The tank and pressure-vessel shops that we supply weld round seams under a fixed torch, and turn the work by hand, so the seams come out uneven.
We need a floor-standing powered welding turntable with a fixed vertical axis.

1. Volume: 60 a year.
2. The table supports work 1,050 mm across over its whole width. Its face is at most 760 mm above the floor.
3. It carries 18,000 kg, centred, on two or more saddles up to 500 mm from the centre, without permanent set.
4. It turns endlessly both ways. Welding speed on a 1,050 mm seam adjusts from 200 to 1,450 mm/min.
5. It starts and turns against 2,500 N m of total resistance, and stands still with the power off. If the work jams, no more than 5,500 N m may reach it.
6. It takes 550 A of welding current, without a break, from the turning work to a fixed terminal for M20 lugs. None of it may return through a bearing.
7. Welders centre the work by eye and clamp it with M16 studs in six directions, anywhere from 420 to 480 mm from the centre.
8. Spatter, slag, grinding dust and dropped nuts stay out of the moving parts below, and so do fingers (ISO 13857).
9. Supply: 3 x 380 V, 50 Hz, by a five-pole 16 A connector to IEC 60309.
10. The welder controls it from up to 2.5 m away. Emergency stops are in his hand and on the machine. It never restarts by itself (IEC 60204-1).
11. It fits a bay of 1,500 x 1,400 mm with its doors shut, on four M20 floor anchors in a 790 mm square.
12. Mass: at most 1,050 kg, the limit of the truck that sets it.
13. We are plate fabricators with a machine shop. We have no foundry or moulding tools, and can't cut large ring gears.

---

**What 18 tonnes on two saddles asks**

The load is 18,000 x 9.81 = 177 kN. On two saddles, each presses with 88 kN, up to 500 mm from the centre. This bends the plate far more than an even load would. Speed is low: 1,450 mm/min on a 1,050 mm seam is 0.44 rpm. The hard part is to carry, drive and earth the plate in a space that stays shut to slag.

**Four choices under the plate**

| Question | Taken | Rejected, and why |
|---|---|---|
| What carries the plate | Ball slewing ring, race 560 mm | A centre spindle with a 200 mm bearing: the saddle's lever grows from 220 to 400 mm, its moment from 19 to 35 kN m. Rollers under the rim: a track to level and keep clean |
| What turns it | Pinion on the ring's own teeth, 7:1 | A reducer on the axis: it must give 2,500 N m itself, against about 380 N m through the pinion, and it fills the centre |
| How current leaves | Brushes on the plate's underside | A lead clamped to the work: it winds up in endless turning |
| How work is clamped | Closed T-slots with floors | Slots open at the rim: nuts go in easily, but so does spatter. Tapped holes: fixed radii only |

**A plate that is thick only where it works**

The faceplate is S355, 1,200 mm across. It is 43 mm thick over the ring, 40 mm out to radius 578 and 30 mm at the rim. A flat 60 mm plate would weigh 530 kg, about 180 kg more, and could take the machine over its mass limit.

For 196 kN on two saddles at radius 550, I estimate local peaks of up to 280 MPa against a yield of 335 MPa. That is above the brief's load and radius, but still to be tested. Turned rings at radii 200, 300, 400 and 500 mm centre the work.

**The frame below it**

Two upright side plates, 630 x 542 x 15.9 mm, carry a 31.75 mm deck. With the table, deck and drive, each takes 92 kN; its two 32 mm shackle holes leave 566 x 15.88 mm, or 10 MPa. They stand 614 mm apart inside, just outside the race, and inner ribs stiffen them. The 940 mm square base takes the four anchors. The frame's ends stay open for service and for slings under the deck.

**Slow, and never too strong**

A 1,400 rpm motor drives a 10:1 worm, a 40:1 worm and the 7:1 gear stage: 2,800:1, so 0.5 rpm. An inverter from 5 to 50 Hz gives 0.05 to 0.5 rpm, or 165 to 1,650 mm/min on the 1,050 mm seam. The 40:1 worm holds the table at rest, so no brake is needed.

The 1.5 kW motor gives 10.2 N m. Times 2,800 that is 29 kN m; even if half is lost, it is far above the 5,500 N m allowed. So the reducer has a slip clutch set to 720 N m: 720 x 7 x 0.95 = 4,800 N m at the table. The working rating is two thirds of that, 3,200 N m.

At slip, the tooth force is 720 / 0.051 = 14.1 kN. Over 40 mm of face at module 6, the root sees 14,100 / (40 x 6 x 0.303) = 194 MPa. The pinion is cut on its shaft from 42CrMo4, with induction-hardened teeth. The drive hangs on a slotted plate, and two jack screws set the backlash.

**Current past the bearing**

Four 200 A brushes press on the plate at radius 150; at 550 A each carries 138 A. Four 95 mm² leads join them to an M20 copper stud, insulated from the side plate: 550 A / 245 mm² = 2.2 A/mm² in its thread. Phenolic sleeves line the deck's holes and rise 34 mm above it, so that brush dust finds no short bridge to the frame.

**Keeping slag and fingers out**

The T-slots run from radius 350 to 565. Rhombus nuts drop in from above and turn under the lips, so no slot has to reach the rim. A screwed floor shuts each slot from below, and the two lifting holes are blind. So are the three M4 holes that draw the centre cover out: drilled through, they would let dust down to the brushes.

A fixed band, 1,180 mm across, stops 5.4 mm under the rim. Just inside it the plate steps down 10 mm, past the band's top edge. A sheet floor closes the space from deck to band, with a bolted service hatch beside the pinion.

The frame's ends are open, so the deck has no centre opening: through one of 140 mm, a hand could reach the turning plate's underside. A 58 mm hole for the grease hose would let it in too, so the hose has a slot 9 mm wide. ISO 13857 asks for 80 mm behind a slot of up to 10 mm, and the plate turns 84 mm above the deck's underside. Brush dust gathers on the closed deck. It is vacuumed out through the faceplate's 90 mm centre opening at each change of brushes, with the isolator locked off.

**Fitting the bay**

The cabinet hangs on the front side plate under the table's overhang; its door stands 19 mm beyond the rim. The motor lies crosswise under the right edge and reaches 135 mm past it. The pendant has 3 m of cable, and parks by magnets on the cabinet's wall.

For a welder 2.5 m away, 3 m is too short: in front of the machine it reaches only when pulled taut, and behind it the cable must go round. That takes 0.15 m down to the floor, 0.55 m out past the motor, 1.1 m along the side, 2.6 m to the welder and 1.1 m up to his hand, or 5.5 m. So each machine comes with a 3 m extension lead with M12 ends, which makes 6 m. It hangs over the cable's own coil: two layers of 10 mm stay below the top of the hook's 30 mm tip. Unplugging the pendant opens both stop channels, so the table stops and waits for a reset. A silicone rubber boot covers the joint of the two cables: its metal shells are earthed through the screen, and if they touched the work, welding current could stray into the cable.

**How the pieces are made**

At 60 a year, our own pieces are cut, bent, welded or machined, and the brush springs coiled; a few drilling jigs and a louvre tool are the special tooling.

| Pieces | Material | Process and what it asks |
|---|---|---|
| Base, side plates, ribs | S355 | Laser-cut flat shapes, welded, stress-relieved |
| Deck | S235 | Flame-cut; drive pad and hose slot milled before welding, bearing seat cut after relief |
| Faceplate | S355 | Flame-cut, relieved, turned; slots milled |
| Guard, slot floors | S235 | Laser-cut; the band is rolled |
| Drive housing | S235 | Plate, tube and flange welded, then bored in line |
| Pinion shaft | 42CrMo4 | Turned, hobbed, hardened, ground |
| Brush holders; stems and return stud | Brass; copper | Turned from bar |
| Brush insulators, stud bushes | Phenolic laminate | Turned from rod |
| Cabinet shell, ends, door | DC01, 1.9 mm | Punched or laser-cut, bent, powder-coated |
| Pendant case | Aluminium 5052 | Laser-cut, bent, powder-coated |

Bought: slewing ring, reducer with clutch, motor, pinion bearing, brushes, inverter, safety relay, switchgear, extension lead with its boot, hinges and lock.

**Order of assembly**

1. Weld, relieve, machine and paint the frame. Bolt the slewing ring on from below.
2. Build pinion housing, reducer and motor as one unit, lift it under the deck and set the backlash.
3. Fit guard, return stud and grease line.
4. Screw the slot floors under the faceplate, lower it on and bolt it down.
5. Fit the brush units from below, then cabinet, panel, door and pendant.
6. Test earth, both directions, both stops and the restart lock.

**Check against the brief**

The model that follows doesn't yet have the ring's insulation or the longer hinge-strip stitches asked for below. These, and the sum for the deck's bending, hold up its release.

| Need | Verdict |
|---|---|
| 1,050 mm work; face up to 760 mm | Met: 1,200 and 685 mm |
| 18,000 kg on two saddles | Faceplate estimated to hold; to be tested. The deck's bending between the side plates, with the saddles over the frame's open ends, must be worked out before release |
| 200 to 1,450 mm/min | Met by ratio: 165 to 1,650 |
| 2,500 N m; limit 5,500 | By the clutch setting, 3,200 rated and 4,800 at slip; to be tested. A clutch that slips above 827 N m passes 5,500, so its maker must state the scatter about 720 |
| Still with power off | By the worm; to be tested |
| 550 A past the bearing | 550 A met by rating: 4 x 200 A; heating to be tested. None through the bearing: missed. The slewing ring isn't insulated, so it stays free of current only if the welder's return circuit has no other link to earth or frame. An insulating layer between faceplate and ring, round the screws too, must break that path; its creep under load and screw tension has to be worked out, and the guard's band must rise by the layer's thickness to keep the 5.4 mm slit |
| M16 clamps, radius 420 to 480 | Met: 378 to 537, six slots |
| Slag and fingers | Met: from above and outside one 5.4 mm slit, with the slot floors turning 13 mm in (ISO 13857: 10 mm for slots of 4 to 6 mm), from below one 9 mm hose slot, 84 mm from the turning plate; fine dust to be tested |
| Supply | Met: 3 x 380 V inverter, five-pole 16 A inlet to IEC 60309 |
| Control at 2.5 m, stops, no restart | 2.5 m met with the extension lead: 6 m, against 5.5 m needed behind the machine. Stops and restart lock are in the circuit; to be tested |
| Bay and anchors | Met: 1,335 x 1,260 mm in 1,500 x 1,400, 790 mm square |
| 1,050 kg | Estimated at 820 kg, or up to 930 kg by the sum of the pieces; to be weighed |

Weak spots:

- The plate has little left for a hard set-down, and it is sized for centred work only. This stays open: the buyer must say how hard his cranes set work down, and hasn't yet.
- A 250 N upward pull on the guard lifts it by an estimated 3 mm of its 5.4 mm gap.
- A 150 N pull on the open door puts about 900 N in its stay. The corners of the hinge strip's end weld may then yield locally. Before release, the stitches beside them must be lengthened to take that pull, and the sum redone.
- Brush pressure falls by about half over 10 mm of wear, so the heating test at 550 A must include worn brushes.
- The clutch setting needs a yearly check, and the race needs grease every 100 hours.

design.py (build123d, millimetres) builds the pieces and their assembly, and ends with product, the parts list, where each made piece names the folder of its shop programs. Its other words: bodies: what moves as one, the first standing still; joins: how the copies of a body hold; joints: a tree, each at 0 in the pose drawn; after: joints that move first; holds_by: the pair that keeps a setting, or hand, or load; flexible: thin and springy; stops: copies that meet at the end of a range; loops: pins that close a linkage; couples: gears, screws, belts and cables; followers: pushed along until they touch; springs: their two ends; order: each copy with the way it comes from, and how far; show: about six seconds of the product at work; stands: false if it is held, hung or bolted down; mounted: what a wall, door or bench holds; along: threaded on before the wire is fixed; carries: the load of its use; yearly: how many are made in a year; spec: the ratings, loads, sizes and flows of such a product; turn: leaves its place by turning; drives: what moves each axis; tools: tool points with their payload; unit: two parts of one bought reducer or screw; harnesses: wires and cables with their ends, holds and runs, cut to length; tolerances: datums, sizes and fits that matter, by piece. Part 1 of 5:

FILE: design.py
"""Floor welding turntable: 1,200 mm faceplate, 0.05 to 0.5 rpm, 1.5 kW."""
import math

from build123d import *


# Broken edges and lead-ins
EDGE, LEAD_IN = 0.5, 1

# Frame
PLATE_T = 15.88
BASE_W, BASE_CLIP, BASE_OPENING = 940, 100, 510
ANCHOR_D, ANCHOR_PITCH = 22, 790
SIDE_L, SIDE_H, SIDE_OUT = 630, 542, 323
SIDE_IN = SIDE_OUT - PLATE_T
RIB_W, RIB_X, WELD_LEG = 85, 155, 8
SHACKLE_D, SHACKLE_PITCH, SHACKLE_Z = 32, 540, 498
DECK_W, DECK_T, DECK_CLIP = 760, 31.75, 50
DECK_END, NOSE_X, NOSE_Y, NOSE_CLIP = 330, 535, (-20, 258), 30
DECK_Z = PLATE_T + SIDE_H
DECK_TOP = DECK_Z + DECK_T
BAR_W, BAR_T, BAR_L = 38.1, 15.875, 480
ARM_W, ARM_L, ARM_T, ARM_CORNER = 40, 80, 6.35, 8
ARM_REACH = 66

# Table
TABLE_D, TABLE_T, TABLE_Z = 1200, 30, 685
TABLE_UNDER = TABLE_Z - TABLE_T
HUB_T, WEB_T, WEB_R, RIM_R = 43, 40, 578, 582  # the plate steps down into the guard, and makes a labyrinth with its band
HUB_Z, WEB_Z = TABLE_T - HUB_T, TABLE_T - WEB_T
TABLE_TURN, TABLE_EDGE = 32, 2
GROOVE_RADII, GROOVE_W, GROOVE_DEPTH = (200, 300, 400, 500), 3, 1.5
SLOTS, SLOT_W, SLOT_FROM, SLOT_TO = 6, 22, 350, 565
SLOT_THROAT, SLOT_ROOM = 24, 38  # DIN 650 size 22, head room 38 x 16
FLOOR_FROM, FLOOR_TO, FLOOR_W, FLOOR_T, FLOOR_CORNER = 339, WEB_R - 1, 80, 4.76, 20
FLOOR_R, FLOOR_PITCH = 476, (140, 60)  # its screws, which pass over the guard's hatch
NUT_NECK, NUT_HEAD, NUT_HEAD_H, SLOT_NUT_H, NUT_THREAD = 21.6, 35, 14, 28, 16  # DIN 508 size 22, rhombus form
NUT_SWING, NUT_AT = 60, 520
M6_THREAD, M6_DRILL = 14, 18  # blind holes
EYE_CIRCLE, EYE_ANGLE = 1000, 150
EYE_THREAD, EYE_DRILL = 29, 33  # blind, so that no slag drops into the guard
COVER_D, COVER_T, COVER_CIRCLE, COVER_ANGLE, COVER_OPENING = 140, 10, 116, 30, 90
COVER_PLAY, COVER_LIFT_CIRCLE = 0.3, 26
COVER_LIFT_THREAD, COVER_LIFT_DRILL = 6, 8  # blind, so that no dust drops on the brushes
COUNTERBORE, COUNTERBORE_D = 17, 26
RECESS, COLLAR_R = 3, 338

# Slewing ring
RING_BOLTS, OUTER_CIRCLE, OUTER_ANGLE, INNER_CIRCLE = 14, 620, 8, 494
RING_BORE, RING_D, RING_H, RING_STEP, RING_GAP = 458, 662, 56, 7, 4
RACE_D, BALL_D, BALLS = 560, 20, 64
RING_FACE, RING_THREAD, RACE_PLAY = 40, 34, 0.4
PLUG_D, PLUG_PIN_D = 21, 6
SEAT_Z = TABLE_Z - HUB_T - RING_H
SEAT_D, SPIGOT_D, RECESS_D = RACE_D, RING_BORE - 0.2, RING_D + 0.2

# Gear stage
MODULE, RING_TEETH, PINION_TEETH, BACKLASH, PRESSURE_ANGLE = 6, 119, 17, 0.2, 20
CENTRES, PINION_ANGLE = MODULE * (RING_TEETH + PINION_TEETH) / 2, 17
PINION_X = CENTRES * math.cos(math.radians(PINION_ANGLE))
PINION_Y = CENTRES * math.sin(math.radians(PINION_ANGLE))
PINION_Z, PINION_H, PINION_D, TOOTH_CHAMFER = 590, 45, MODULE * (PINION_TEETH + 2), 2
SHAFT_D, SHAFT_BODY, SHAFT_PLAY, SHAFT_FILLET = 45, 54, 0.02, 1
END_THREAD, END_DRILL, END_MOUTH = 24, 30, 12.5
KEY_W, KEY_H, KEY_L, KEY_SEAT, KEY_WAY, KEY_CORNER = 14, 9, 125, 5.5, 3.8, 0.5  # DIN 6885
END_WASHER_D, END_WASHER_T = 56, 10
BEARING_BORE, BEARING_D, BEARING_W, BEARING_RACE, BEARING_GRIP = 55, 100, 21, 69.4, 0.01  # 6211-2RS on a k6 seat
SEAL_BORE, SEAL_W, SEAL_LEAD, SEAL_CLEAR = 65, 10, 3.5, 3  # DIN 3760, in the bearing's bore
SEAL_Z = PINION_Z - SEAL_CLEAR - SEAL_W
BEARING_Z = SEAL_Z - SEAL_LEAD - BEARING_W

# Double worm reducer 063/130 with slip clutch
FIRST_RATIO, SECOND_RATIO = 10, 40
FIRST_CENTRES, SECOND_CENTRES, STAGE_OFFSET, INPUT_REACH = 63, 130, 245, 95
FIRST_FACE, FIRST_CIRCLE = 53, 95
REDUCER_Z, REDUCER_FACE, SLEEVE_L = 378, 81, 170
REDUCER_FLANGE, REDUCER_SPIGOT, REDUCER_CIRCLE, REDUCER_BOLTS = 250, 180, 215, 8
# Its bearings and lip seals: bore, outside, width
OUTPUT_BEARING, OUTPUT_SEAL = (70, 110, 20), (70, 90, 10)  # 6014
WORM_BEARING, WHEEL_BEARING, WORM_SEAL = (45, 85, 25), (45, 75, 16), (45, 65, 8)  # 32209, 6009
INPUT_BEARING, TAIL_BEARING, INPUT_SEAL = (40, 68, 15), (25, 52, 15), (40, 62, 7)  # 6008, 6205
OUTPUT_SHOULDER, WORM_SHOULDER, WHEEL_SHOULDER, INPUT_SHOULDER, TAIL_SHOULDER, SEAL_GAP = 54, 112, 31, -35, -145, 1
# Its slip clutch: two disc springs DIN 2093 and a KM12 nut squeeze the output wheel between two cones
SLIP_TORQUE = 720  # N m
CONE_R, CONE_L, CONE_ANGLE, CONE_GAP, CLUTCH_D = 54, 30, 15, 2, 60
DISC_D, DISC_BORE, DISC_T, DISC_H, CLUTCH_NUT_D, CLUTCH_NUT_H = 125, 61, 5, 6.7, 80, 11  # a free disc is 8.5 high
DISC_Z, SLEEVE_END = -87, -112
CLUTCH_COVER_H, CLUTCH_COVER_T = 50, 3
SHAFT_Z = REDUCER_Z + SLEEVE_END + 1
SHAFT_L = PINION_Z + PINION_H - SHAFT_Z
KEY_AT, SLEEVE_SHOULDER, BEARING_SHOULDER, PINION_SHOULDER = (z - SHAFT_Z for z in (REDUCER_Z, REDUCER_Z + SLEEVE_L / 2, BEARING_Z + BEARING_W, PINION_Z))

# Motor, IEC 90L B5
MOTOR_L, COWL_L, COWL_D, COWL_T = 280, 95, 176, 1.5
COWL_END_D, COWL_TAPER, COWL_EDGE = 146, 24, 5
GRILLE_D, GRILLE_ROWS, GRILLE_PITCH, GRILLE_SLOT = 132, 13, 10, 6.5
GRILLE_WEB, GRILLE_WEB_PITCH, GRILLE_HUB = 2, 36, 22
MOTOR_FLANGE, MOTOR_FLANGE_T, MOTOR_SPIGOT, MOTOR_CIRCLE, MOTOR_SHAFT = 200, 10, 130, 165, 24
MOTOR_GLAND = (-108, -70, 110)

# Drive housing
DRIVE_L, DRIVE_W, DRIVE_T, DRIVE_HOLES, DRIVE_SLIDE, PAD_DEPTH = 210, 240, 18, (150, 180), 4, 1
DRIVE_Z = DECK_Z + PAD_DEPTH - DRIVE_T
PAD_L, PAD_W, PAD_R = DRIVE_L + 4 * DRIVE_SLIDE, DRIVE_W + 2 * DRIVE_SLIDE, 22
FLANGE_Z, FLANGE_T, FLANGE_RECESS = REDUCER_Z + REDUCER_FACE, 18, 5
TUBE_D, TUBE_BORE, TUBE_CLEAR = 127, 88.9, 137
TUBE_Z = FLANGE_Z + FLANGE_RECESS + 7  # set back for the inner fillet weld
TUBE_L = SEAL_Z + SEAL_W - TUBE_Z
BEARING_FLOAT, CIRCLIP_D, CIRCLIP_T = 0.5, 103.5, 3  # DIN 472 size 100
TUBE_FLOOR, CIRCLIP_GROOVE, CIRCLIP_GROOVE_W = BEARING_Z - BEARING_FLOAT - TUBE_Z, SEAL_Z - CIRCLIP_T - TUBE_Z, 3.15
TUBE_HOLE = TUBE_D + 0.3
LUG_T, LUG_W, LUG_H, LUG_PITCH, JACK_DROP, JACK_L = 19.05, 38.1, 30, 100, 12, 60

# Gear guard
GUARD_D, GUARD_H, GUARD_T = 1180, 60, 3.04
GUARD_OPENING, GUARD_INSIDE, GUARD_CLEAR = 736, GUARD_D - 2 * GUARD_T - 0.2, 10
HATCH_AT, HATCH_ANGLE, HATCH_W, HATCH_L, HATCH_R = FLOOR_R, -18, 168, 150, 12
HATCH_COVER, HATCH_PITCH, HATCH_CLEAR = (188, 200), (130, 176), 6
PIPE_D, PIPE_WALL, PIPE_L, PIPE_THREAD, PIPE_HOLE = 15.875, 3.5, 122, 10, 16.2
PIPE_Z, PIPE_END = 607, GUARD_D / 2 + 2  # the slot floors pass 25 above the pipe
GUARD_HOLES = [(x, side * y) for x, y in ((-350, 200), (-200, 350), (270, 350)) for side in (-1, 1)]

# Welding return and grease line
TRACK_R, BRUSH_D, BRUSH_L, BRUSH_WEAR, BRUSH_THREAD = 150, 36, 45, 10, 18
HOLDER_D, HOLDER_THREAD, HOLDER_HEAD, HOLDER_HEAD_H, HOLDER_FLOOR, HOLDER_CLEAR = 45, 48, 56, 12, 17, 58
BRUSH_COUNT, BRUSH_STEP = 4, -60
INSULATOR_D, INSULATOR_T, INSULATOR_CIRCLE = 100, 16, 80
INSULATOR_L, INSULATOR_NECK, INSULATOR_BORE = 82, HOLDER_CLEAR - 1, 49
HOLDER_Z = DECK_Z - INSULATOR_T - HOLDER_HEAD_H
HOLDER_L, HOLDER_FLATS, HOLDER_GUIDE, HOLDER_PITCH = 106, 50, 17, 1.5
HOLDER_THREAD_FROM, HOLDER_THREAD_TO = HOLDER_HEAD_H + 3.15, HOLDER_HEAD_H + INSULATOR_T + 2
BRUSH_Z = TABLE_Z - HUB_T - BRUSH_L
SPRING_D, SPRING_WIRE, SPRING_COILS, SPRING_FREE = 26, 2.2, 6, 70
SPRING_Z = HOLDER_Z + HOLDER_FLOOR
SPRING_L = BRUSH_Z - SPRING_Z
STEM_D, STEM_L, STEM_THREAD = 15.875, 127, 38
STEM_Z = BRUSH_Z + BRUSH_THREAD - STEM_L
CABLE_LUG_L, STUD_LUG_L, LUG_PALM, LUG_BARREL, LUG_FAN = 42, 54, 3, 19, 40
STUD_D, STUD_Z, STUD_IN, STUD_OUT, STUD_COLLAR, STUD_FLATS = 20, 380, 84, 42, 12, 38.1
STUD_PLAIN, STUD_RUN_OUT, STUD_NOSE = 24, 3, 1.8
THREAD_ROOT, THREAD_RELIEF, THREAD_START = 9.4, 4, 1.2  # M12 studs, DIN 76 relief
BUSH_D, BUSH_NECK, BUSH_T, BUSH_L, BUSH_BORE, BUSH_PLAY = 50, 30, 6, 7, 20.5, 0.3
NIPPLE_Z, HOSE_D, HOSE_HOLE_Y, HOSE_CLIP_Y = 528, 6, 170, 215
HOSE_SLOT = 58, 9  # too narrow for a finger to reach the table, ISO 13857
CLIP_THREAD, CLIP_DRILL = 12, 16

# Cabinet: origin at the middle of its lower back edge
CAB_W, CAB_H, CAB_D, CAB_Z = 370, 510, 280, 24
CAB_Y = -SIDE_OUT - BAR_T
SHEET, BEND_R, CORNER_GAP = 1.9, 1.9, 0.25
DOOR_D, DOOR_GAP, DOOR_SWING = 20, 2, 120
SHELL_D = CAB_D - DOOR_D - DOOR_GAP
RIM, LIP = 18, 14.4
NOTCH_SIDE, NOTCH_H, WELD_GAP = RIM - 2 * SHEET, RIM + 1, 0.1
END_W, END_RIM_L = CAB_W - 2 * (SHEET + WELD_GAP), CAB_W - 2 * NOTCH_SIDE - 4 * WELD_GAP
GASKET_W, GASKET_T = 12, 8
CAB_HOLES = (220, 440)
LOUVRES, LOUVRE_PITCH, LOUVRE_Z = 5, 20, 410
LOUVRE_L, LOUVRE_W, LOUVRE_H = 80, 12, 6

# Side walls: y from the cabinet's back, height above its lower edge
INLET_AT, LABEL_RISE = (-200, 74), 76
INLET_FLANGE, INLET_HOLES = (72, 86), (56, 68)
INLET_CUTOUT, INLET_BACK = 48, 18
GLAND_AT, SOCKET_AT, GLAND_HOLE = (-110, 110), (-190, 130), 16.3
EARTH_AT, BOND_AT = (-190, 220), (-50, 80)

# Hinges and door stay
HINGE_Z, HINGE_HOLES = (35, CAB_H - 35), (25, 25)
HINGE_L, HINGE_LEAF, HINGE_T = 40, 18, 5
HINGE_X, HINGE_Y = CAB_W / 2 + HINGE_T, -SHELL_D - DOOR_GAP / 2
STRIP_W, STRIP_L, STRIP_T, STRIP_OFFSET = 16, CAB_H - 2 * SHEET, 9.53, 3.5
STAY_X, STAY_Z = (70, 25), 484  # on the door and under the roof
STAY_W, STAY_T = 20, 2.28
STAY_EYE, STAY_SLOT, STAY_SLACK = 10.3, 8.3, 3
SHOULDER_D, SHOULDER_L = 8, 2.5  # DIN 923 M6
ANGLE_L, ANGLE_NOSE, ANGLE_CORNER = 306, 12, 5
ANGLE_FOOT, ANGLE_REACH = 25, 24
HANGER_T, HANGER_R, HANGER_REACH, HANGER_BACK = 3.04, 3.2, 17, 27
HANGER_Z = STAY_Z + SHOULDER_L
HANGER_H = CAB_H - SHEET - HANGER_Z

# Filters behind the louvres
MAT_W, MAT_H, MAT_T, MAT_ROOM = 108, 122, 13, 12
RETAINER_T, RETAINER_R = 0.91, 0.9
RETAINER_SPAN, RETAINER_W, RETAINER_SIDE = 124, 109, 104
RETAINER_FLANGE, RETAINER_PITCH, RETAINER_HOLE = 22, 146, 8
RETAINER_WINDOW, RETAINER_BAR, RETAINER_CORNER = (40, 48), 6, 3

# Door switch
SWITCH_AT, SWITCH_REACH, SWITCH_STROKE = (-248, 170), 36, 5
SWITCH_NECK, SWITCH_NECK_L, SWITCH_L = 12, 18, 34
BRACKET_W, BRACKET_FOOT, BRACKET_LEG = 40, 28, 52
BRACKET_BACK, BRACKET_PITCH, BRACKET_HOLE = 17, 20, 12.5

# Earth points, clips and ties
STUD_HEAD_D, STUD_HEAD_T = 14, 1.2
EARTH_WASHER_T, EARTH_LUG_T, EARTH_LUG_L = 0.7, 0.8, 20
DOOR_EARTH_AT, FRAME_BOND_X = (45, 250), 235
CLIP_WALL, CLIP_W, CLIP_T, CLIP_REACH = 3, 15, 1.6, 18
LOOM_D, FLOOR_CLIP, DOOR_CLIP = 15, (35, -140), (100, 180)
BUTTON_TIE, MAINS_TIE, LOAD_TIE, SWITCH_TIE, TIE_H = (0, 300), (100, 400), (72, 308), (-125, 215), 7
MOTOR_CABLE_D, MOTOR_CABLE_X = 8.5, 265
MOTOR_CLIPS_AT = [(MOTOR_CABLE_X, 195, 0), (292, 280, -50)]  # x, height and slant on the front side plate

# Door devices: x from the door's middle, height above its lower edge
DEVICE_HOLE = 22.3  # IEC 60947-5-1
LAMP_AT, STOP_AT, ISOLATOR_AT, LOCK_AT = (-68, 424), (-68, 346), (50, 385), (-125, 277)
STOP_STROKE, ISOLATOR_W, ISOLATOR_HOLES = 4, 74, 36
LOCK_L, LOCK_W, LOCK_T, LOCK_RIM, LOCK_RECESS = 104, 34, 7, 5, 1
LOCK_DROP, LOCK_KEY, LOCK_SCREWS = 22, 52, (20, -28)
CAM_T, CAM_L, CAM_W = 4.76, 52, 24
CAM_BACK, CAM_RAMP, CAM_LAND = DOOR_D + DOOR_GAP + SHEET + 0.1, 20, 1.5

# Hand pendant, parked by its magnets on the cabinet's right wall: origin in the middle of its face
PENDANT_W, PENDANT_L, PENDANT_D, PENDANT_AT = 80, 274, 54, (-44, 382)
PENDANT_STOP_Y, SPEED_Y, BUTTON_Y = 102, 49, (13, -19, -51, -83)  # the buttons are forward, off, reverse and reset
BUTTON_STROKE, SPEED_SWING = 3, 270
BACK_L, BACK_PLAY, BACK_FLANGE, BACK_CORNER, BACK_HOLE = PENDANT_L + 3, 0.15, 23, 4, 5
FOAM_W, FOAM_T, FOAM_ROOM = 6, 4, 2.6  # squeezed by 35%
BACK_Z = -PENDANT_D - FOAM_ROOM
PENDANT_SCREW_PITCH, PENDANT_SCREW_Z = 234, -44
MAGNET_D, MAGNET_T, MAGNET_PITCH = 43, 6, 180
PENDANT_CABLE_D, PLUG_HEIGHT, PLUG_REACH = 7.9, 38, 32

# Hook for the pendant's cable, and the coil on it: both hang from the deck's edge, roofed by the guard and behind the pendant
HOOK_AT, HOOK_REACH, HOOK_FOOT, HOOK_TIP = (DECK_END, -275, 510), 80, 70, 30
HOOK_W, HOOK_T, HOOK_R, HOOK_CORNER = 30, 4.76, 5.5, 6
COIL_TURNS, COIL_R, COIL_PITCH, COIL_FIRST, TAIL_BEND = 5, 73, 10, 16, 85
COIL_ARCH = COIL_R - math.sqrt(COIL_R ** 2 - (HOOK_W / 2) ** 2)

# Mounting plate: x from the middle, height above the cabinet's lower edge
PANEL_W, PANEL_H, PANEL_T, PANEL_HOLES, STANDOFF_L = 328, 460, 2.28, (310, 440), 16
RAIL_L, RAIL_H, RAIL_X, UPPER_RAIL, LOWER_RAIL = 182, 7.5, -73, 355, 170
DUCT_W, DUCT_D, DUCT_WALL, DUCT_PITCH, DUCT_SLOT, DUCT_END = 30, 60, 1.5, 20, 11, 30
RISER_X, TOP_DUCT, MID_DUCT, LOW_DUCT = 35, 448, 262, 76
LONG_DUCT, SHORT_DUCT, RISER_L = 320, 177, TOP_DUCT - LOW_DUCT - DUCT_W - 2 * DUCT_WALL
SHORT_DUCT_X = RISER_X - DUCT_W / 2 - DUCT_WALL - SHORT_DUCT / 2
INVERTER_AT, INVERTER_W, INVERTER_H, INVERTER_D, INVERTER_HOLES = (110, 295), 90, 170, 140, (70, 184)
POLE = 18
BREAKER_X, CONTACTOR_X, CONTROL_BREAKER_X, SUPPLY_X = -130, -10, -90, -50
RELAY_X, SAFETY_X, TERMINALS_X, EARTH_BLOCK_X = (-44, -10), -72, -109, -146
END_CLAMPS = [(-160.5, UPPER_RAIL), (15.5, UPPER_RAIL), (-161, LOWER_RAIL), (8, LOWER_RAIL)]
PANEL_SCREWS = {
    "rail": [(RAIL_X + side * 75, z) for z in (UPPER_RAIL, LOWER_RAIL) for side in (-1, 1)],
    "duct": [(side * (LONG_DUCT / 2 - DUCT_END), z) for z in (TOP_DUCT, LOW_DUCT) for side in (-1, 1)]
    + [(SHORT_DUCT_X + side * (SHORT_DUCT / 2 - DUCT_END), MID_DUCT) for side in (-1, 1)]
    + [(RISER_X, MID_DUCT + side * (RISER_L / 2 - DUCT_END)) for side in (-1, 1)],
    "inverter": [(INVERTER_AT[0] + i * INVERTER_HOLES[0] / 2, INVERTER_AT[1] + j * INVERTER_HOLES[1] / 2) for i in (-1, 1) for j in (-1, 1)],
}

# Standard parts, by thread size
HEXAGON = {4: 7, 6: 10, 8: 13, 10: 16, 12: 18, 16: 24, 20: 30}
BOLT_HEAD = {6: 4, 8: 5.3, 10: 6.4, 12: 7.5, 16: 10}
NUT_H = {4: 3.2, 6: 5.2, 12: 10.8, 20: 18}
WASHER = {6: (6.4, 12, 1.6), 8: (8.4, 16, 1.6), 10: (10.5, 20, 2), 12: (13, 24, 2.5), 16: (17, 30, 3), 20: (21, 37, 3)}
WASHER_T = {d: sizes[2] for d, sizes in WASHER.items()}
CLEARANCE = {4: 4.5, 6: 6.6, 8: 9, 10: 12, 12: 13.5, 16: 17.5}
SUNK_HEAD, STANDOFF_D, STUD_CLEAR, CLINCH_HOLE, WELD_NUT_PILOT = 2.24, 8.7, 7.5, 5.4, 10.5

X, Y, Z = [1, 0, 0], [0, 1, 0], [0, 0, 1]
MINUS_X, MINUS_Y, MINUS_Z = [-1, 0, 0], [0, -1, 0], [0, 0, -1]
UP = (Align.CENTER, Align.CENTER, Align.MIN)
DOWN = (Align.CENTER, Align.CENTER, Align.MAX)
CUT = Mode.SUBTRACT


# ---------------------------------------------------------------- Sketches and patterns

def polar(radius, angle):
    return radius * math.cos(math.radians(angle)), radius * math.sin(math.radians(angle))


def bolt_circle(diameter, count, start=0):
    return [polar(diameter / 2, start + k * 360 / count) for k in range(count)]


def corners(pitches, centre=(0, 0)):
    return [(centre[0] + i * pitches[0] / 2, centre[1] + j * pitches[1] / 2) for i in (-1, 1) for j in (-1, 1)]


def outline(points, plane=Plane.XZ):
    """A closed polygon; on the XZ plane it is the half section of a turned piece."""
    with BuildSketch(plane) as sketch:
        with BuildLine():
            Polyline(*points, close=True)
        make_face()
    return sketch.sketch


def circles(diameter, places=((0, 0),), plane=Plane.XY):
    with BuildSketch(plane) as sketch:
        with Locations(*places):
            Circle(diameter / 2)
    return sketch.sketch


def folded(points, plane=Plane.XY, thickness=SHEET, radius=BEND_R):
    """The section of a sheet that is bent along this middle line."""
    with BuildSketch(plane) as sketch:
        with BuildLine():
            FilletPolyline(*points, radius=radius + thickness / 2)
        trace(line_width=thickness)
    return sketch.sketch


def gear_outline(teeth, first_tooth=0):
    """Involute teeth, thinned by half the backlash, with the root that a hob leaves."""
    alpha, pitch = math.radians(PRESSURE_ANGLE), MODULE * teeth / 2
    base, tip, nose = pitch * math.cos(alpha), pitch + MODULE, 0.25 * MODULE
    half = (math.pi * MODULE - BACKLASH) / 4
    sunk = 1.25 * MODULE - nose
    aside = half + sunk * math.tan(alpha) + nose / math.cos(alpha)
    root = []
    for slope in map(math.radians, (90, 60, 40, 28, 23)):
        x, y = pitch - sunk - nose * math.sin(slope), -sunk / math.tan(slope) - nose * math.cos(slope)
        root.append((math.hypot(x, y), math.atan2(y, x) + (aside + sunk / math.tan(slope)) / pitch))
    flank = [root[-1]]
    for share in (0.15, 0.4, 0.7, 1):
        r = root[-1][0] + share * (tip - root[-1][0])
        roll = math.acos(base / r)
        flank.append((r, half / pitch + math.tan(alpha) - alpha - math.tan(roll) + roll))
    edges, step = [], 360 / teeth
    for k in range(teeth):
        def spot(point, side, tooth=k):
            return polar(point[0], first_tooth + tooth * step + side * math.degrees(point[1]))
        for side in (-1, 1):
            for curve in (root, flank):
                for arc in ([curve[::2]] if teeth > 60 else [curve[:3], curve[2:]]):
                    edges.append(Edge.make_three_point_arc(*[spot(p, side) for p in arc]))
        edges.append(Edge.make_three_point_arc(spot(flank[-1], -1), spot((tip, 0), 0), spot(flank[-1], 1)))
        edges.append(Edge.make_line(spot(root[0], 1), spot(root[0], -1, k + 1)))
    return Face(Wire(edges))


PINION_AT = (PINION_X, PINION_Y)
INNER_HOLES = bolt_circle(INNER_CIRCLE, RING_BOLTS)
OUTER_HOLES = bolt_circle(OUTER_CIRCLE, RING_BOLTS, OUTER_ANGLE)
COVER_HOLES = bolt_circle(COVER_CIRCLE, 4, COVER_ANGLE)
COVER_LIFT_HOLES = bolt_circle(COVER_LIFT_CIRCLE, 3, COVER_ANGLE + 180)
EYE_HOLES = bolt_circle(EYE_CIRCLE, 2, EYE_ANGLE)
BAR_HOLES = bolt_circle(CAB_HOLES[1], 2, 90)
DRIVE_BOLTS = corners(DRIVE_HOLES, PINION_AT)
REDUCER_HOLES = bolt_circle(REDUCER_CIRCLE, REDUCER_BOLTS, 180 / REDUCER_BOLTS)
MOTOR_HOLES = bolt_circle(MOTOR_CIRCLE, 4, 45)
BRUSHES = [polar(TRACK_R, k * BRUSH_STEP) for k in range(BRUSH_COUNT)]
FLOORS = [Rot(0, 0, k * 360 / SLOTS) * Pos(FLOOR_R, 0, WEB_Z - FLOOR_T) for k in range(SLOTS)]
FLOOR_SCREWS = [tuple((floor * Pos(*hole)).position)[:2] for floor in FLOORS for hole in corners(FLOOR_PITCH)]
INSULATOR_HOLES = bolt_circle(INSULATOR_CIRCLE, 3, 30)
INSULATOR_SCREWS = [(x + u, y + v) for x, y in BRUSHES for u, v in INSULATOR_HOLES]
SEAT_SECTION = [(SPIGOT_D / 2 - EDGE, DECK_T), (SPIGOT_D / 2, DECK_T - EDGE), (SPIGOT_D / 2, SEAT_Z - DECK_Z),
                (SEAT_D / 2, SEAT_Z - DECK_Z), (SEAT_D / 2, DECK_T)]
TABLE_UNDERSIDE = [(RECESS_D / 2, HUB_Z), (RECESS_D / 2, HUB_Z - RECESS), (COLLAR_R, HUB_Z - RECESS), (COLLAR_R, WEB_Z), (WEB_R, WEB_Z), (RIM_R, 0)]
HATCH_PLACE, HATCH_STUDS = Rot(0, 0, HATCH_ANGLE) * Pos(HATCH_AT, 0), corners(HATCH_PITCH)
HOSE_CLIP_SCREW, ARM_SCREW = (CLIP_REACH, HOSE_CLIP_Y), (CLIP_REACH / 2, -ARM_REACH)
MOTOR_CLIP_SCREWS = [(x + u, z + v) for x, z, slant in MOTOR_CLIPS_AT for u, v in [polar(-CLIP_REACH, slant)]]
FRAME_BOND_AT = (FRAME_BOND_X, CAB_Z + BOND_AT[1])
SIDE_TAPS = [(x, z - PLATE_T) for x, z in (*MOTOR_CLIP_SCREWS, FRAME_BOND_AT)]
JACK_Y = [PINION_Y + side * LUG_PITCH / 2 for side in (-1, 1)]
SECOND_WORM = Plane((0, -SECOND_CENTRES, 0), x_dir=(0, 1, 0), z_dir=(1, 0, 0))
MOTOR_FACE = Plane((STAGE_OFFSET, -SECOND_CENTRES - INPUT_REACH, FIRST_CENTRES), x_dir=(1, 0, 0), z_dir=(0, -1, 0))
FIRST_WHEEL = SECOND_WORM.offset(STAGE_OFFSET)


def both_sides(middle, distance):
    return [middle.offset(distance), middle.reverse().offset(distance)]


REDUCER_SEATS = {
    OUTPUT_BEARING: both_sides(Plane.XY, OUTPUT_SHOULDER),
    OUTPUT_SEAL: both_sides(Plane.XY, OUTPUT_SHOULDER + OUTPUT_BEARING[2] + SEAL_GAP),
    WORM_BEARING: both_sides(SECOND_WORM, WORM_SHOULDER),
    WHEEL_BEARING: both_sides(FIRST_WHEEL, WHEEL_SHOULDER),
    WORM_SEAL: [SECOND_WORM.offset(WORM_SHOULDER + WORM_BEARING[2] + SEAL_GAP), *both_sides(FIRST_WHEEL, WHEEL_SHOULDER + WHEEL_BEARING[2] + SEAL_GAP)],
    INPUT_BEARING: [MOTOR_FACE.offset(INPUT_SHOULDER)],
    INPUT_SEAL: [MOTOR_FACE.offset(INPUT_SHOULDER + INPUT_BEARING[2] + SEAL_GAP)],
    TAIL_BEARING: [MOTOR_FACE.offset(TAIL_SHOULDER - TAIL_BEARING[2])],
}


# ---------------------------------------------------------------- Frame
# The plates are joined all round by fillet welds; the beads under the deck are not drawn

def make_base_plate():
    with BuildPart() as piece:
        with BuildSketch() as plan:
            Rectangle(BASE_W, BASE_W)
            chamfer(plan.vertices(), BASE_CLIP)
            Circle(BASE_OPENING / 2, mode=CUT)
        extrude(amount=PLATE_T)
        with GridLocations(ANCHOR_PITCH, ANCHOR_PITCH, 2, 2):
            Hole(ANCHOR_D / 2)
    return piece.part


def side_plate():
    with BuildPart() as plate:
        with BuildSketch():
            Rectangle(SIDE_L, SIDE_H, align=(Align.CENTER, Align.MIN))
        extrude(amount=PLATE_T)
        with Locations((0, SHACKLE_Z - PLATE_T)):  # to lift the plate and the welded frame, and to lash the machine
            with GridLocations(SHACKLE_PITCH, 0, 2, 1):
                Hole(SHACKLE_D / 2)
    return plate.part


def make_front_side_plate():
    with BuildPart() as piece:
        add(side_plate())
        with Locations(*SIDE_TAPS):  # M6 for the motor cable's clips and the earth lead
            Hole(3)
    return piece.part


def make_rear_side_plate():
    with BuildPart() as piece:
        add(side_plate())
        with Locations((0, STUD_Z - PLATE_T)):  # for the return stud's bushes
            Hole(BUSH_NECK / 2)
        with Locations((0, NIPPLE_Z - PLATE_T)):  # M10 x 1 grease port
            Hole(5)
    return piece.part


def make_rib():
    with BuildPart() as piece:
        with BuildSketch():
            Rectangle(RIB_W, SIDE_H, align=(Align.CENTER, Align.MIN))
        extrude(amount=PLATE_T)
    return piece.part


def make_frame_weld():
    """The bead round the foot of a side plate and its ribs, and up the ribs' corners; y = 0 is the plate's inner face."""
    with BuildPart() as piece:
        with BuildSketch(mode=Mode.PRIVATE) as foot:
            Rectangle(SIDE_L, PLATE_T, align=(Align.CENTER, Align.MIN))
            with GridLocations(2 * RIB_X, 0, 2, 1):
                Rectangle(PLATE_T, RIB_W, align=(Align.CENTER, Align.MAX))
        with BuildSketch():
            add(foot.sketch)
            offset(amount=WELD_LEG)
        extrude(amount=WELD_LEG - EDGE, taper=45)
        with BuildSketch():
            with GridLocations(2 * RIB_X, 0, 2, 1):
                Trapezoid(PLATE_T + 2 * WELD_LEG, WELD_LEG, 45, rotation=180, align=(Align.CENTER, Align.MIN))
        extrude(amount=SIDE_H - WELD_LEG)
        extrude(foot.sketch, SIDE_H, mode=CUT)
    return piece.part


def make_deck():
    edge, slant = HATCH_AT - HATCH_COVER[0] / 2 - HATCH_CLEAR, math.radians(HATCH_ANGLE)  # the edge that clears the guard's hatch
    side, front, rear = DECK_W / 2, *NOSE_Y
    with BuildPart() as piece:
        with BuildSketch() as plan:
            Polygon((-side, -side), (DECK_END, -side), (DECK_END, (edge - DECK_END * math.cos(slant)) / math.sin(slant)),
                    ((edge - front * math.sin(slant)) / math.cos(slant), front), (NOSE_X, front), (NOSE_X, rear), (DECK_END + DECK_CLIP, rear),
                    (DECK_END, rear + DECK_CLIP), (DECK_END, side), (-side, side), align=None)
            chamfer(plan.vertices().group_by(Axis.X)[0], DECK_CLIP)
            chamfer(plan.vertices().group_by(Axis.X)[-1], NOSE_CLIP)
            with Locations((0, HOSE_HOLE_Y)):  # the deck's only opening under the table, for the grease hose
                SlotOverall(*HOSE_SLOT, rotation=90, mode=CUT)
        extrude(amount=DECK_T)
        revolve(outline(SEAT_SECTION), mode=CUT)  # turned seat and spigot for the slewing ring
        with BuildSketch():  # milled pad for the drive plate
            with Locations(PINION_AT):
                RectangleRounded(PAD_L, PAD_W, PAD_R)
        extrude(amount=PAD_DEPTH, mode=CUT)
        for diameter, places in ((TUBE_CLEAR, [PINION_AT]), (HOLDER_CLEAR, BRUSHES),
                                 (CLEARANCE[16], INNER_HOLES), (16, DRIVE_BOLTS), (GUARD_CLEAR, GUARD_HOLES)):
            with Locations(*places):
                Hole(diameter / 2)
        extrude(circles(6, INSULATOR_SCREWS), M6_THREAD, mode=CUT)
        extrude(circles(5, INSULATOR_SCREWS), M6_DRILL, mode=CUT)
        with Locations(Plane((*HOSE_CLIP_SCREW, 0)).reverse()):  # M6
            CounterBoreHole(2.5, 3, CLIP_THREAD, CLIP_DRILL)
    return piece.part


def make_cabinet_bar():
    with BuildPart() as piece:
        Box(BAR_W, BAR_L, BAR_T, align=UP)
        with Locations(*BAR_HOLES):
            Hole(4)
    return piece.part


def make_cable_arm():  # carries the motor cable from the cabinet over to the side plate
    with BuildPart() as piece:
        with BuildSketch() as plan:
            Rectangle(ARM_W, ARM_L, align=(Align.CENTER, Align.MAX))
            fillet(plan.vertices().group_by(Axis.Y)[0], ARM_CORNER)
        extrude(amount=ARM_T)
        with Locations(ARM_SCREW):  # M6
            Hole(3)
    return piece.part


def make_jack_lug():
    with BuildPart() as piece:
        Box(LUG_W, LUG_H, LUG_T, align=(Align.CENTER, Align.MAX, Align.MIN))
        with Locations((0, -JACK_DROP)):
            Hole(6)
    return piece.part


def make_guard_band():
    with BuildPart() as piece:
        with BuildSketch():
            Circle(GUARD_D / 2)
            Circle(GUARD_D / 2 - GUARD_T, mode=CUT)
        extrude(amount=GUARD_H)
        extrude(circles(PIPE_HOLE, [(0, PIPE_Z - DECK_TOP)], Plane.YZ), GUARD_D, mode=CUT)  # for the grease pipe
    return piece.part


def make_guard_floor():
    """Shuts the guard from the deck out to the band: gear, pinion and slot floors can't be reached without a spanner."""
    with BuildPart() as piece:
        with BuildSketch():
            Circle(GUARD_INSIDE / 2)
            Circle(GUARD_OPENING / 2, mode=CUT)
            with Locations(PINION_AT):
                Circle(TUBE_CLEAR / 2 + 2, mode=CUT)
            with Locations(HATCH_PLACE):
                RectangleRounded(HATCH_W, HATCH_L, HATCH_R, mode=CUT)
        extrude(amount=GUARD_T)
        with Locations(*GUARD_HOLES):  # for the pilots of DIN 929 weld nuts
            Hole(WELD_NUT_PILOT / 2 + 0.1)
        with Locations(HATCH_PLACE):
            with Locations(*HATCH_STUDS):
                Hole(3.1)
    return piece.part


def make_hatch_cover():
    """For service, with the isolator locked off: to clean the teeth, gauge the backlash or take a slot floor off."""
    with BuildPart() as piece:
        with BuildSketch():
            RectangleRounded(*HATCH_COVER, HATCH_R)
        extrude(amount=GUARD_T)
        with Locations(*HATCH_STUDS):
            Hole(STUD_CLEAR / 2)
    return piece.part


def make_grease_pipe():  # leads grease from a nipple in the guard to the pinion's teeth
    with BuildPart() as piece:
        Cylinder(PIPE_D / 2, PIPE_L, align=DOWN)
        Hole(PIPE_D / 2 - PIPE_WALL)
        extrude(circles(10), -PIPE_THREAD, mode=CUT)  # M10 x 1
    return piece.part


# ---------------------------------------------------------------- Table

def make_faceplate():
    rim, seat = TABLE_D / 2, TABLE_T - COVER_T
    with BuildPart() as piece:
        revolve(outline([(COVER_OPENING / 2, HUB_Z), *TABLE_UNDERSIDE, (rim - TABLE_EDGE, 0), (rim, TABLE_EDGE),
                         (rim, TABLE_T - TABLE_EDGE), (rim - TABLE_EDGE, TABLE_T), (COVER_D / 2 + EDGE, TABLE_T), (COVER_D / 2, TABLE_T - EDGE),
                         (COVER_D / 2, seat), (COVER_OPENING / 2, seat)]))
        for r in GROOVE_RADII:  # centring rings
            revolve(outline([(r - GROOVE_W / 2, TABLE_T), (r, TABLE_T - GROOVE_DEPTH), (r + GROOVE_W / 2, TABLE_T)]), mode=CUT)
        for width, depth in ((SLOT_W, WEB_T), (SLOT_ROOM, WEB_T - SLOT_THROAT)):  # DIN 650 size 22
            with BuildSketch(Plane.XY.offset(WEB_Z)):
                with PolarLocations((SLOT_FROM + SLOT_TO) / 2, SLOTS):
                    SlotCenterToCenter(SLOT_TO - SLOT_FROM - SLOT_W, width)
            extrude(amount=depth, mode=CUT)
        with Locations(*[(x, y, TABLE_T) for x, y in OUTER_HOLES]):
            CounterBoreHole(CLEARANCE[16] / 2, COUNTERBORE_D / 2, COUNTERBORE)
        with Locations(*[(x, y, TABLE_T) for x, y in EYE_HOLES]):  # M16 for DIN 580 eye bolts, shank 27 long
            CounterBoreHole(7, 8, EYE_THREAD, EYE_DRILL)
        with Locations(*[Plane((x, y, seat)) for x, y in COVER_HOLES], *[Plane((x, y, WEB_Z)).reverse() for x, y in FLOOR_SCREWS]):  # M6
            CounterBoreHole(2.5, 3, M6_THREAD, M6_DRILL)
    return piece.part


def make_slot_floor():
    """Shuts a slot from end to end and turns with it: no nut, stud or slag gets under the table."""
    with BuildPart() as piece:
        with BuildSketch():
            with Locations((FLOOR_FROM - FLOOR_R, 0)):
                RectangleRounded(FLOOR_TO - FLOOR_FROM, FLOOR_W, FLOOR_CORNER, align=(Align.MIN, Align.CENTER))
        extrude(amount=FLOOR_T)
        with Locations(Plane.XY.reverse()):
            with Locations(*corners(FLOOR_PITCH)):
                CounterSinkHole(CLEARANCE[6] / 2, SUNK_HEAD * 3, counter_sink_angle=90)
    return piece.part


def make_slot_nut():  # lies on the slot's floor, 12 under the table's face
    """Bought. It drops through the throat from above; its stud turns it clockwise until the neck's flats bear. The slot runs along x."""
    with BuildPart() as piece:
        Box(2 * NUT_HEAD, NUT_HEAD, NUT_HEAD_H, align=UP)
        with BuildSketch():  # the neck's blunt corners are round, so that it turns in the throat
            Circle(NUT_NECK / 2)
            with PolarLocations(0, 2):
                Polygon((0, 0), (0, -NUT_NECK / 2), (NUT_NECK / 2 / math.tan(math.radians(NUT_SWING / 2)), -NUT_NECK / 2),
                        polar(NUT_NECK / 2, 90 - NUT_SWING), align=None)
        extrude(amount=SLOT_NUT_H)
        Box(3 * NUT_HEAD, NUT_NECK, SLOT_NUT_H, rotation=(0, 0, -NUT_SWING), align=UP, mode=Mode.INTERSECT)
        Hole(NUT_THREAD / 2)
    return piece.part


def make_centre_cover():
    with BuildPart() as piece:
        Cylinder((COVER_D - COVER_PLAY) / 2, COVER_T, align=UP)
        chamfer(piece.edges().filter_by(GeomType.CIRCLE), EDGE)
        with Locations(*[(x, y, COVER_T) for x, y in COVER_LIFT_HOLES]):  # M4, to draw the cover out of its seat
            CounterBoreHole(1.65, 2, COVER_LIFT_THREAD, COVER_LIFT_DRILL)
        with Locations(*[(x, y, COVER_T) for x, y in COVER_HOLES]):
            CounterSinkHole(CLEARANCE[6] / 2, SUNK_HEAD * 3, counter_sink_angle=90)
    return piece.part


# ---------------------------------------------------------------- Slewing ring (bought)

def raceway():
    return circles(BALL_D + RACE_PLAY, [(RACE_D / 2, RING_H / 2)], Plane.XZ)


def loading_hole():
    return circles(PLUG_D, [(0, RING_H / 2)], Plane.XZ)


def pinned_inner_ring():
    """The ring and its loading plug as they are ground together."""
    bore, out, top = RING_BORE / 2, (RACE_D - RING_GAP) / 2, RING_H - RING_STEP
    with BuildPart() as ring:
        revolve(outline([(bore + LEAD_IN, 0), (out, 0), (out, top), (bore + LEAD_IN, top), (bore, top - LEAD_IN), (bore, LEAD_IN)]))
        revolve(raceway(), mode=CUT)
        with Locations((0, -INNER_CIRCLE / 2)):
            Hole(PLUG_PIN_D / 2)
    return ring.part


def make_slewing_inner_ring():
    with BuildPart() as piece:
        add(pinned_inner_ring())
        extrude(circles(16, INNER_HOLES), RING_THREAD, mode=CUT)
        extrude(loading_hole(), RACE_D / 2, mode=CUT)
        with Locations(Plane((0, RING_BORE / 2 - 1, RING_H / 2), z_dir=MINUS_Y)):  # M10 x 1 grease port, drilled through to the race
            CounterBoreHole(5, 8, 2, 12)
            Hole(2, (RACE_D - RING_BORE) / 2)
    return piece.part


def make_slewing_plug():
    with BuildPart() as piece:
        add(pinned_inner_ring())
        extrude(loading_hole(), RACE_D / 2, mode=Mode.INTERSECT)
    return piece.part


def make_slewing_plug_pin():
    with BuildPart() as piece:
        Cylinder(PLUG_PIN_D / 2, RING_H - RING_STEP - 3, align=UP)
    return piece.part


def make_slewing_gear_ring():
    with BuildPart() as piece:
        extrude(Plane.XY.offset(RING_STEP) * gear_outline(RING_TEETH, PINION_ANGLE - TABLE_TURN + 180 / RING_TEETH), RING_FACE, dir=Z)
        revolve(outline([(0, RING_STEP), (RING_D / 2, RING_STEP), (RING_D / 2, RING_H - 1), (RING_D / 2 - 1, RING_H), (0, RING_H)]))
        extrude(circles(RACE_D + RING_GAP), RING_H, mode=CUT)
        revolve(raceway(), mode=CUT)
        extrude(circles(16, OUTER_HOLES, Plane.XY.offset(RING_H)), -RING_THREAD, mode=CUT)
    return piece.part


def make_slewing_balls():
    with BuildPart() as piece:
        with BuildSketch():  # the separators are drawn as one band
            Circle(RACE_D / 2 + 1.5)
            Circle(RACE_D / 2 - 1.5, mode=CUT)
        extrude(amount=5, both=True)
        with PolarLocations(RACE_D / 2, BALLS):
            Sphere(BALL_D / 2)
    return piece.part


def make_slewing_seal():
    with BuildPart() as piece:
        with BuildSketch():
            Circle((RACE_D + RING_GAP) / 2 + 0.6)
            Circle((RACE_D - RING_GAP) / 2, mode=CUT)
        extrude(amount=2, both=True)
    return piece.part


# ---------------------------------------------------------------- Drive

def make_pinion_shaft():
    """The pinion is cut on the shaft's head."""
    end, body, journal, collar, tip = (SHAFT_D - SHAFT_PLAY) / 2, SHAFT_BODY / 2, (BEARING_BORE + BEARING_GRIP) / 2, SEAL_BORE / 2, PINION_D / 2
    roots = [(end, SLEEVE_SHOULDER), (journal, BEARING_SHOULDER), (collar, PINION_SHOULDER)]
    with BuildPart() as piece:
        revolve(outline([(0, 0), (end - LEAD_IN, 0), (end, LEAD_IN), roots[0], (body - EDGE, SLEEVE_SHOULDER), (body, SLEEVE_SHOULDER + EDGE),
                         (body, BEARING_SHOULDER - BEARING_W - 2 * LEAD_IN), (journal, BEARING_SHOULDER - BEARING_W), roots[1],
                         (collar - LEAD_IN, BEARING_SHOULDER), (collar, BEARING_SHOULDER + SEAL_LEAD), roots[2],
                         (tip - TOOTH_CHAMFER, PINION_SHOULDER), (tip + TOOTH_CHAMFER, PINION_SHOULDER + 2 * TOOTH_CHAMFER),
                         (tip + TOOTH_CHAMFER, SHAFT_L - 2 * TOOTH_CHAMFER), (tip - TOOTH_CHAMFER, SHAFT_L), (0, SHAFT_L)]))
        fillet([piece.edges().sort_by_distance((0, r, z))[0] for r, z in roots], SHAFT_FILLET)
        extrude(gear_outline(PINION_TEETH), SHAFT_L, dir=Z, mode=Mode.INTERSECT)
        with BuildSketch(Plane.YZ.offset(SHAFT_D / 2 - KEY_SEAT)):  # DIN 6885
            with Locations((0, KEY_AT)):
                SlotOverall(KEY_L, KEY_W, rotation=90)
        extrude(amount=KEY_H, mode=CUT)
        for face in (Plane.XY.reverse(), Plane.XY.offset(SHAFT_L)):  # DIN 332 centres, M12: for the end washer, and for an eye bolt to draw the shaft
            with Locations(face):
                CounterSinkHole(6, END_MOUTH / 2, END_THREAD, 60)
                Hole(5.1, END_DRILL)
    return piece.part


def make_end_washer():
    with BuildPart() as piece:
        Cylinder(END_WASHER_D / 2, END_WASHER_T, align=UP)
        chamfer(piece.edges().filter_by(GeomType.CIRCLE), EDGE)
        with Locations((0, 0, END_WASHER_T)):
            CounterSinkHole(CLEARANCE[12] / 2, SUNK_HEAD * 6, counter_sink_angle=90)
    return piece.part


def make_drive_plate():
    with BuildPart() as piece:
        with BuildSketch():
            RectangleRounded(DRIVE_L, DRIVE_W, 20)
            Circle(TUBE_HOLE / 2, mode=CUT)
            with Locations(*corners(DRIVE_HOLES)):  # slots to set the backlash
                SlotCenterToCenter(2 * DRIVE_SLIDE, 18, mode=CUT)
        extrude(amount=DRIVE_T)
    return piece.part


def make_bearing_tube():
    """The 6211 floats in its seat, under a circlip and a lip seal; the reducer locates the shaft."""
    seat, out = BEARING_D / 2, TUBE_D / 2
    with BuildPart() as piece:
        revolve(outline([(TUBE_BORE / 2, 0), (out - LEAD_IN, 0), (out, LEAD_IN), (out, TUBE_L - LEAD_IN), (out - LEAD_IN, TUBE_L),
                         (seat + LEAD_IN, TUBE_L), (seat, TUBE_L - LEAD_IN), (seat, TUBE_FLOOR), (TUBE_BORE / 2, TUBE_FLOOR)]))
        extrude(circles(CIRCLIP_D, plane=Plane.XY.offset(CIRCLIP_GROOVE)), CIRCLIP_GROOVE_W, mode=CUT)
    return piece.part


def make_reducer_flange():
    recess, bore = REDUCER_SPIGOT / 2, TUBE_HOLE / 2
    with BuildPart() as piece:
        revolve(outline([(recess + EDGE, 0), (REDUCER_FLANGE / 2, 0), (REDUCER_FLANGE / 2, FLANGE_T), (bore, FLANGE_T),
                         (bore, FLANGE_RECESS), (recess, FLANGE_RECESS), (recess, EDGE)]))
        with Locations(*REDUCER_HOLES):
            Hole(CLEARANCE[12] / 2)
    return piece.part

def make_reducer_case():
    """Bought: size 130 about the output axis z, with the size 063 flanged to its worm."""
    with BuildPart() as piece:
        with BuildSketch():
            with Locations((0, -20)):
                RectangleRounded(292, 335, 16)
        extrude(amount=77.5, both=True)
        with Locations((0, 147.5, 0), (0, -187.5, 0)):  # cooling ribs
            with Locations(*[(0, 0, z) for z in range(-40, 41, 16)]):
                Box(190, 24, 10, mode=CUT)
        with Locations((-146, 30, 0), (146, 30, 0)):
            with Locations(*[(0, 0, z) for z in range(-40, 41, 16)]):
                Box(24, 150, 10, mode=CUT)
        for foot in (Plane.XZ.offset(-147.5), Plane.XZ.offset(187.5)):  # holes of the feet
            extrude(circles(16, corners((200, 120)), foot), 16, both=True, mode=CUT)
        Cylinder(REDUCER_FLANGE / 2, 2 * REDUCER_FACE)
        Cylinder(REDUCER_SPIGOT / 2 - 0.02, SLEEVE_L)
        extrude(circles(100, plane=SECOND_WORM.offset(-151)), 151 + STAGE_OFFSET)
        extrude(circles(150, plane=SECOND_WORM.offset(166)), 24)
        extrude(circles(13, bolt_circle(126, 6), SECOND_WORM.offset(166)), -8)  # screws between the stages
        with BuildSketch(FIRST_WHEEL):
            with Locations((0, 15)):
                RectangleRounded(144, 174, 10)
        extrude(amount=51.5, both=True)
        extrude(circles(110, plane=FIRST_WHEEL), FIRST_FACE, both=True)
        extrude(circles(80, plane=FIRST_WHEEL), 56, both=True)
        extrude(circles(8, bolt_circle(FIRST_CIRCLE, 8), FIRST_WHEEL.offset(FIRST_FACE)), -14, mode=CUT)
        with Locations(FIRST_WHEEL):
            with Locations(*[(0, y, z) for y in (-72, 102) for z in range(-30, 31, 12)]):
                Box(90, 14, 7, mode=CUT)
        extrude(circles(MOTOR_FLANGE, plane=MOTOR_FACE), -15)
        extrude(circles(76, plane=MOTOR_FACE), -30)
        extrude(circles(MOTOR_SPIGOT, plane=MOTOR_FACE), -4, mode=CUT)  # IEC 90 B5 input
        extrude(circles(10, MOTOR_HOLES, MOTOR_FACE), -15, mode=CUT)
        for face in both_sides(Plane.XY, REDUCER_FACE):
            extrude(circles(12, REDUCER_HOLES, face), -22, mode=CUT)
        with BuildSketch():  # breather above, drain plug below
            with Locations((0, -150)):
                RegularPolygon(12, 6)
        extrude(amount=88, both=True)
        with BuildSketch(Plane.XZ.offset(187.5)):  # oil level glass
            with Locations((0, 24)):
                RegularPolygon(14, 6)
        extrude(amount=13, both=True)
        with BuildSketch(MOTOR_FACE.offset(-INPUT_REACH - 72)):  # the first stage's filling plug
            with Locations((0, -FIRST_CENTRES)):
                RegularPolygon(10, 6)
        extrude(amount=-7)
        Cylinder(OUTPUT_BEARING[0] / 2 + 7, SLEEVE_L, mode=CUT)  # oil rooms of wheels and worms
        Cylinder(126, 2 * OUTPUT_SHOULDER, mode=CUT)
        extrude(circles(12, [(0, -150)]), 70, both=True, mode=CUT)
        extrude(circles(58, plane=SECOND_WORM.offset(-141)), 141 + STAGE_OFFSET + 56, mode=CUT)
        extrude(circles(78, plane=SECOND_WORM), WORM_SHOULDER, both=True, mode=CUT)
        extrude(circles(120, plane=FIRST_WHEEL), WHEEL_SHOULDER, both=True, mode=CUT)
        extrude(circles(49, plane=MOTOR_FACE), TAIL_SHOULDER, mode=CUT)
        for (_, outside, width), seats in REDUCER_SEATS.items():
            for seat in seats:
                extrude(circles(outside, plane=seat), width, mode=CUT)
    return piece.part


def make_reducer_cap():
    """Covers the free end of the first stage's shaft."""
    with BuildPart() as piece:
        revolve(outline([(40, 0), (55, 0), (55, 3), (42, 3), (42, 14), (40, 16), (0, 16), (0, 14), (40, 14)]))
        extrude(circles(10, bolt_circle(FIRST_CIRCLE, 4, 45)), 7)  # its screws
    return piece.part


def clutch_cone(way, start=0):
    """Half section of the clutch's upper or lower cone, from its narrow end."""
    return [(CONE_R - (CONE_L - start) * math.tan(math.radians(CONE_ANGLE)), way * start), (CONE_R, way * CONE_L)]


def cone_and_journal(way, end):
    journal, back, shoulder = OUTPUT_BEARING[0] / 2, way * (CONE_L + 10), way * (OUTPUT_SHOULDER - 0.1)
    return [(CLUTCH_D / 2, way * CONE_GAP), *clutch_cone(way, CONE_GAP), (CONE_R, back), (journal + 5, back), (journal + 5, shoulder),
            (journal, shoulder), (journal, end)]


def make_output_worm_wheel():
    with BuildPart() as piece:
        Cylinder(CONE_R + 18, 2 * CONE_L)
        Cylinder(105, 44)  # teeth drawn as their pitch body
        revolve(outline([(0, -CONE_L), (CONE_R, -CONE_L), *clutch_cone(1), (0, CONE_L)]), mode=CUT)
    return piece.part


def make_output_sleeve():
    bore, top = SHAFT_D / 2, SLEEVE_L / 2
    with BuildPart() as piece:
        revolve(outline([(bore, SLEEVE_END), (CLUTCH_D / 2, SLEEVE_END), *cone_and_journal(1, top), (bore + LEAD_IN, top), (bore, top - LEAD_IN)]))
        Box(bore + KEY_WAY, KEY_W, 2 * SLEEVE_L, align=(Align.MIN, Align.CENTER, Align.CENTER), mode=CUT)
    return piece.part


def make_clutch_cone():  # slides on the sleeve, on a key that is not drawn
    with BuildPart() as piece:
        revolve(outline([*cone_and_journal(-1, DISC_Z), (CLUTCH_D / 2, DISC_Z)]))
    return piece.part


def make_clutch_discs():
    """Two disc springs, rim to rim."""
    bore, rim = DISC_BORE / 2, DISC_D / 2
    with BuildPart() as piece:
        revolve(outline([(rim, 0), (rim, DISC_T), (bore + 1, DISC_H), (bore, DISC_H), (bore, DISC_H - DISC_T), (rim - 1, 0)]))
        mirror(about=Plane.XY)
    return piece.part
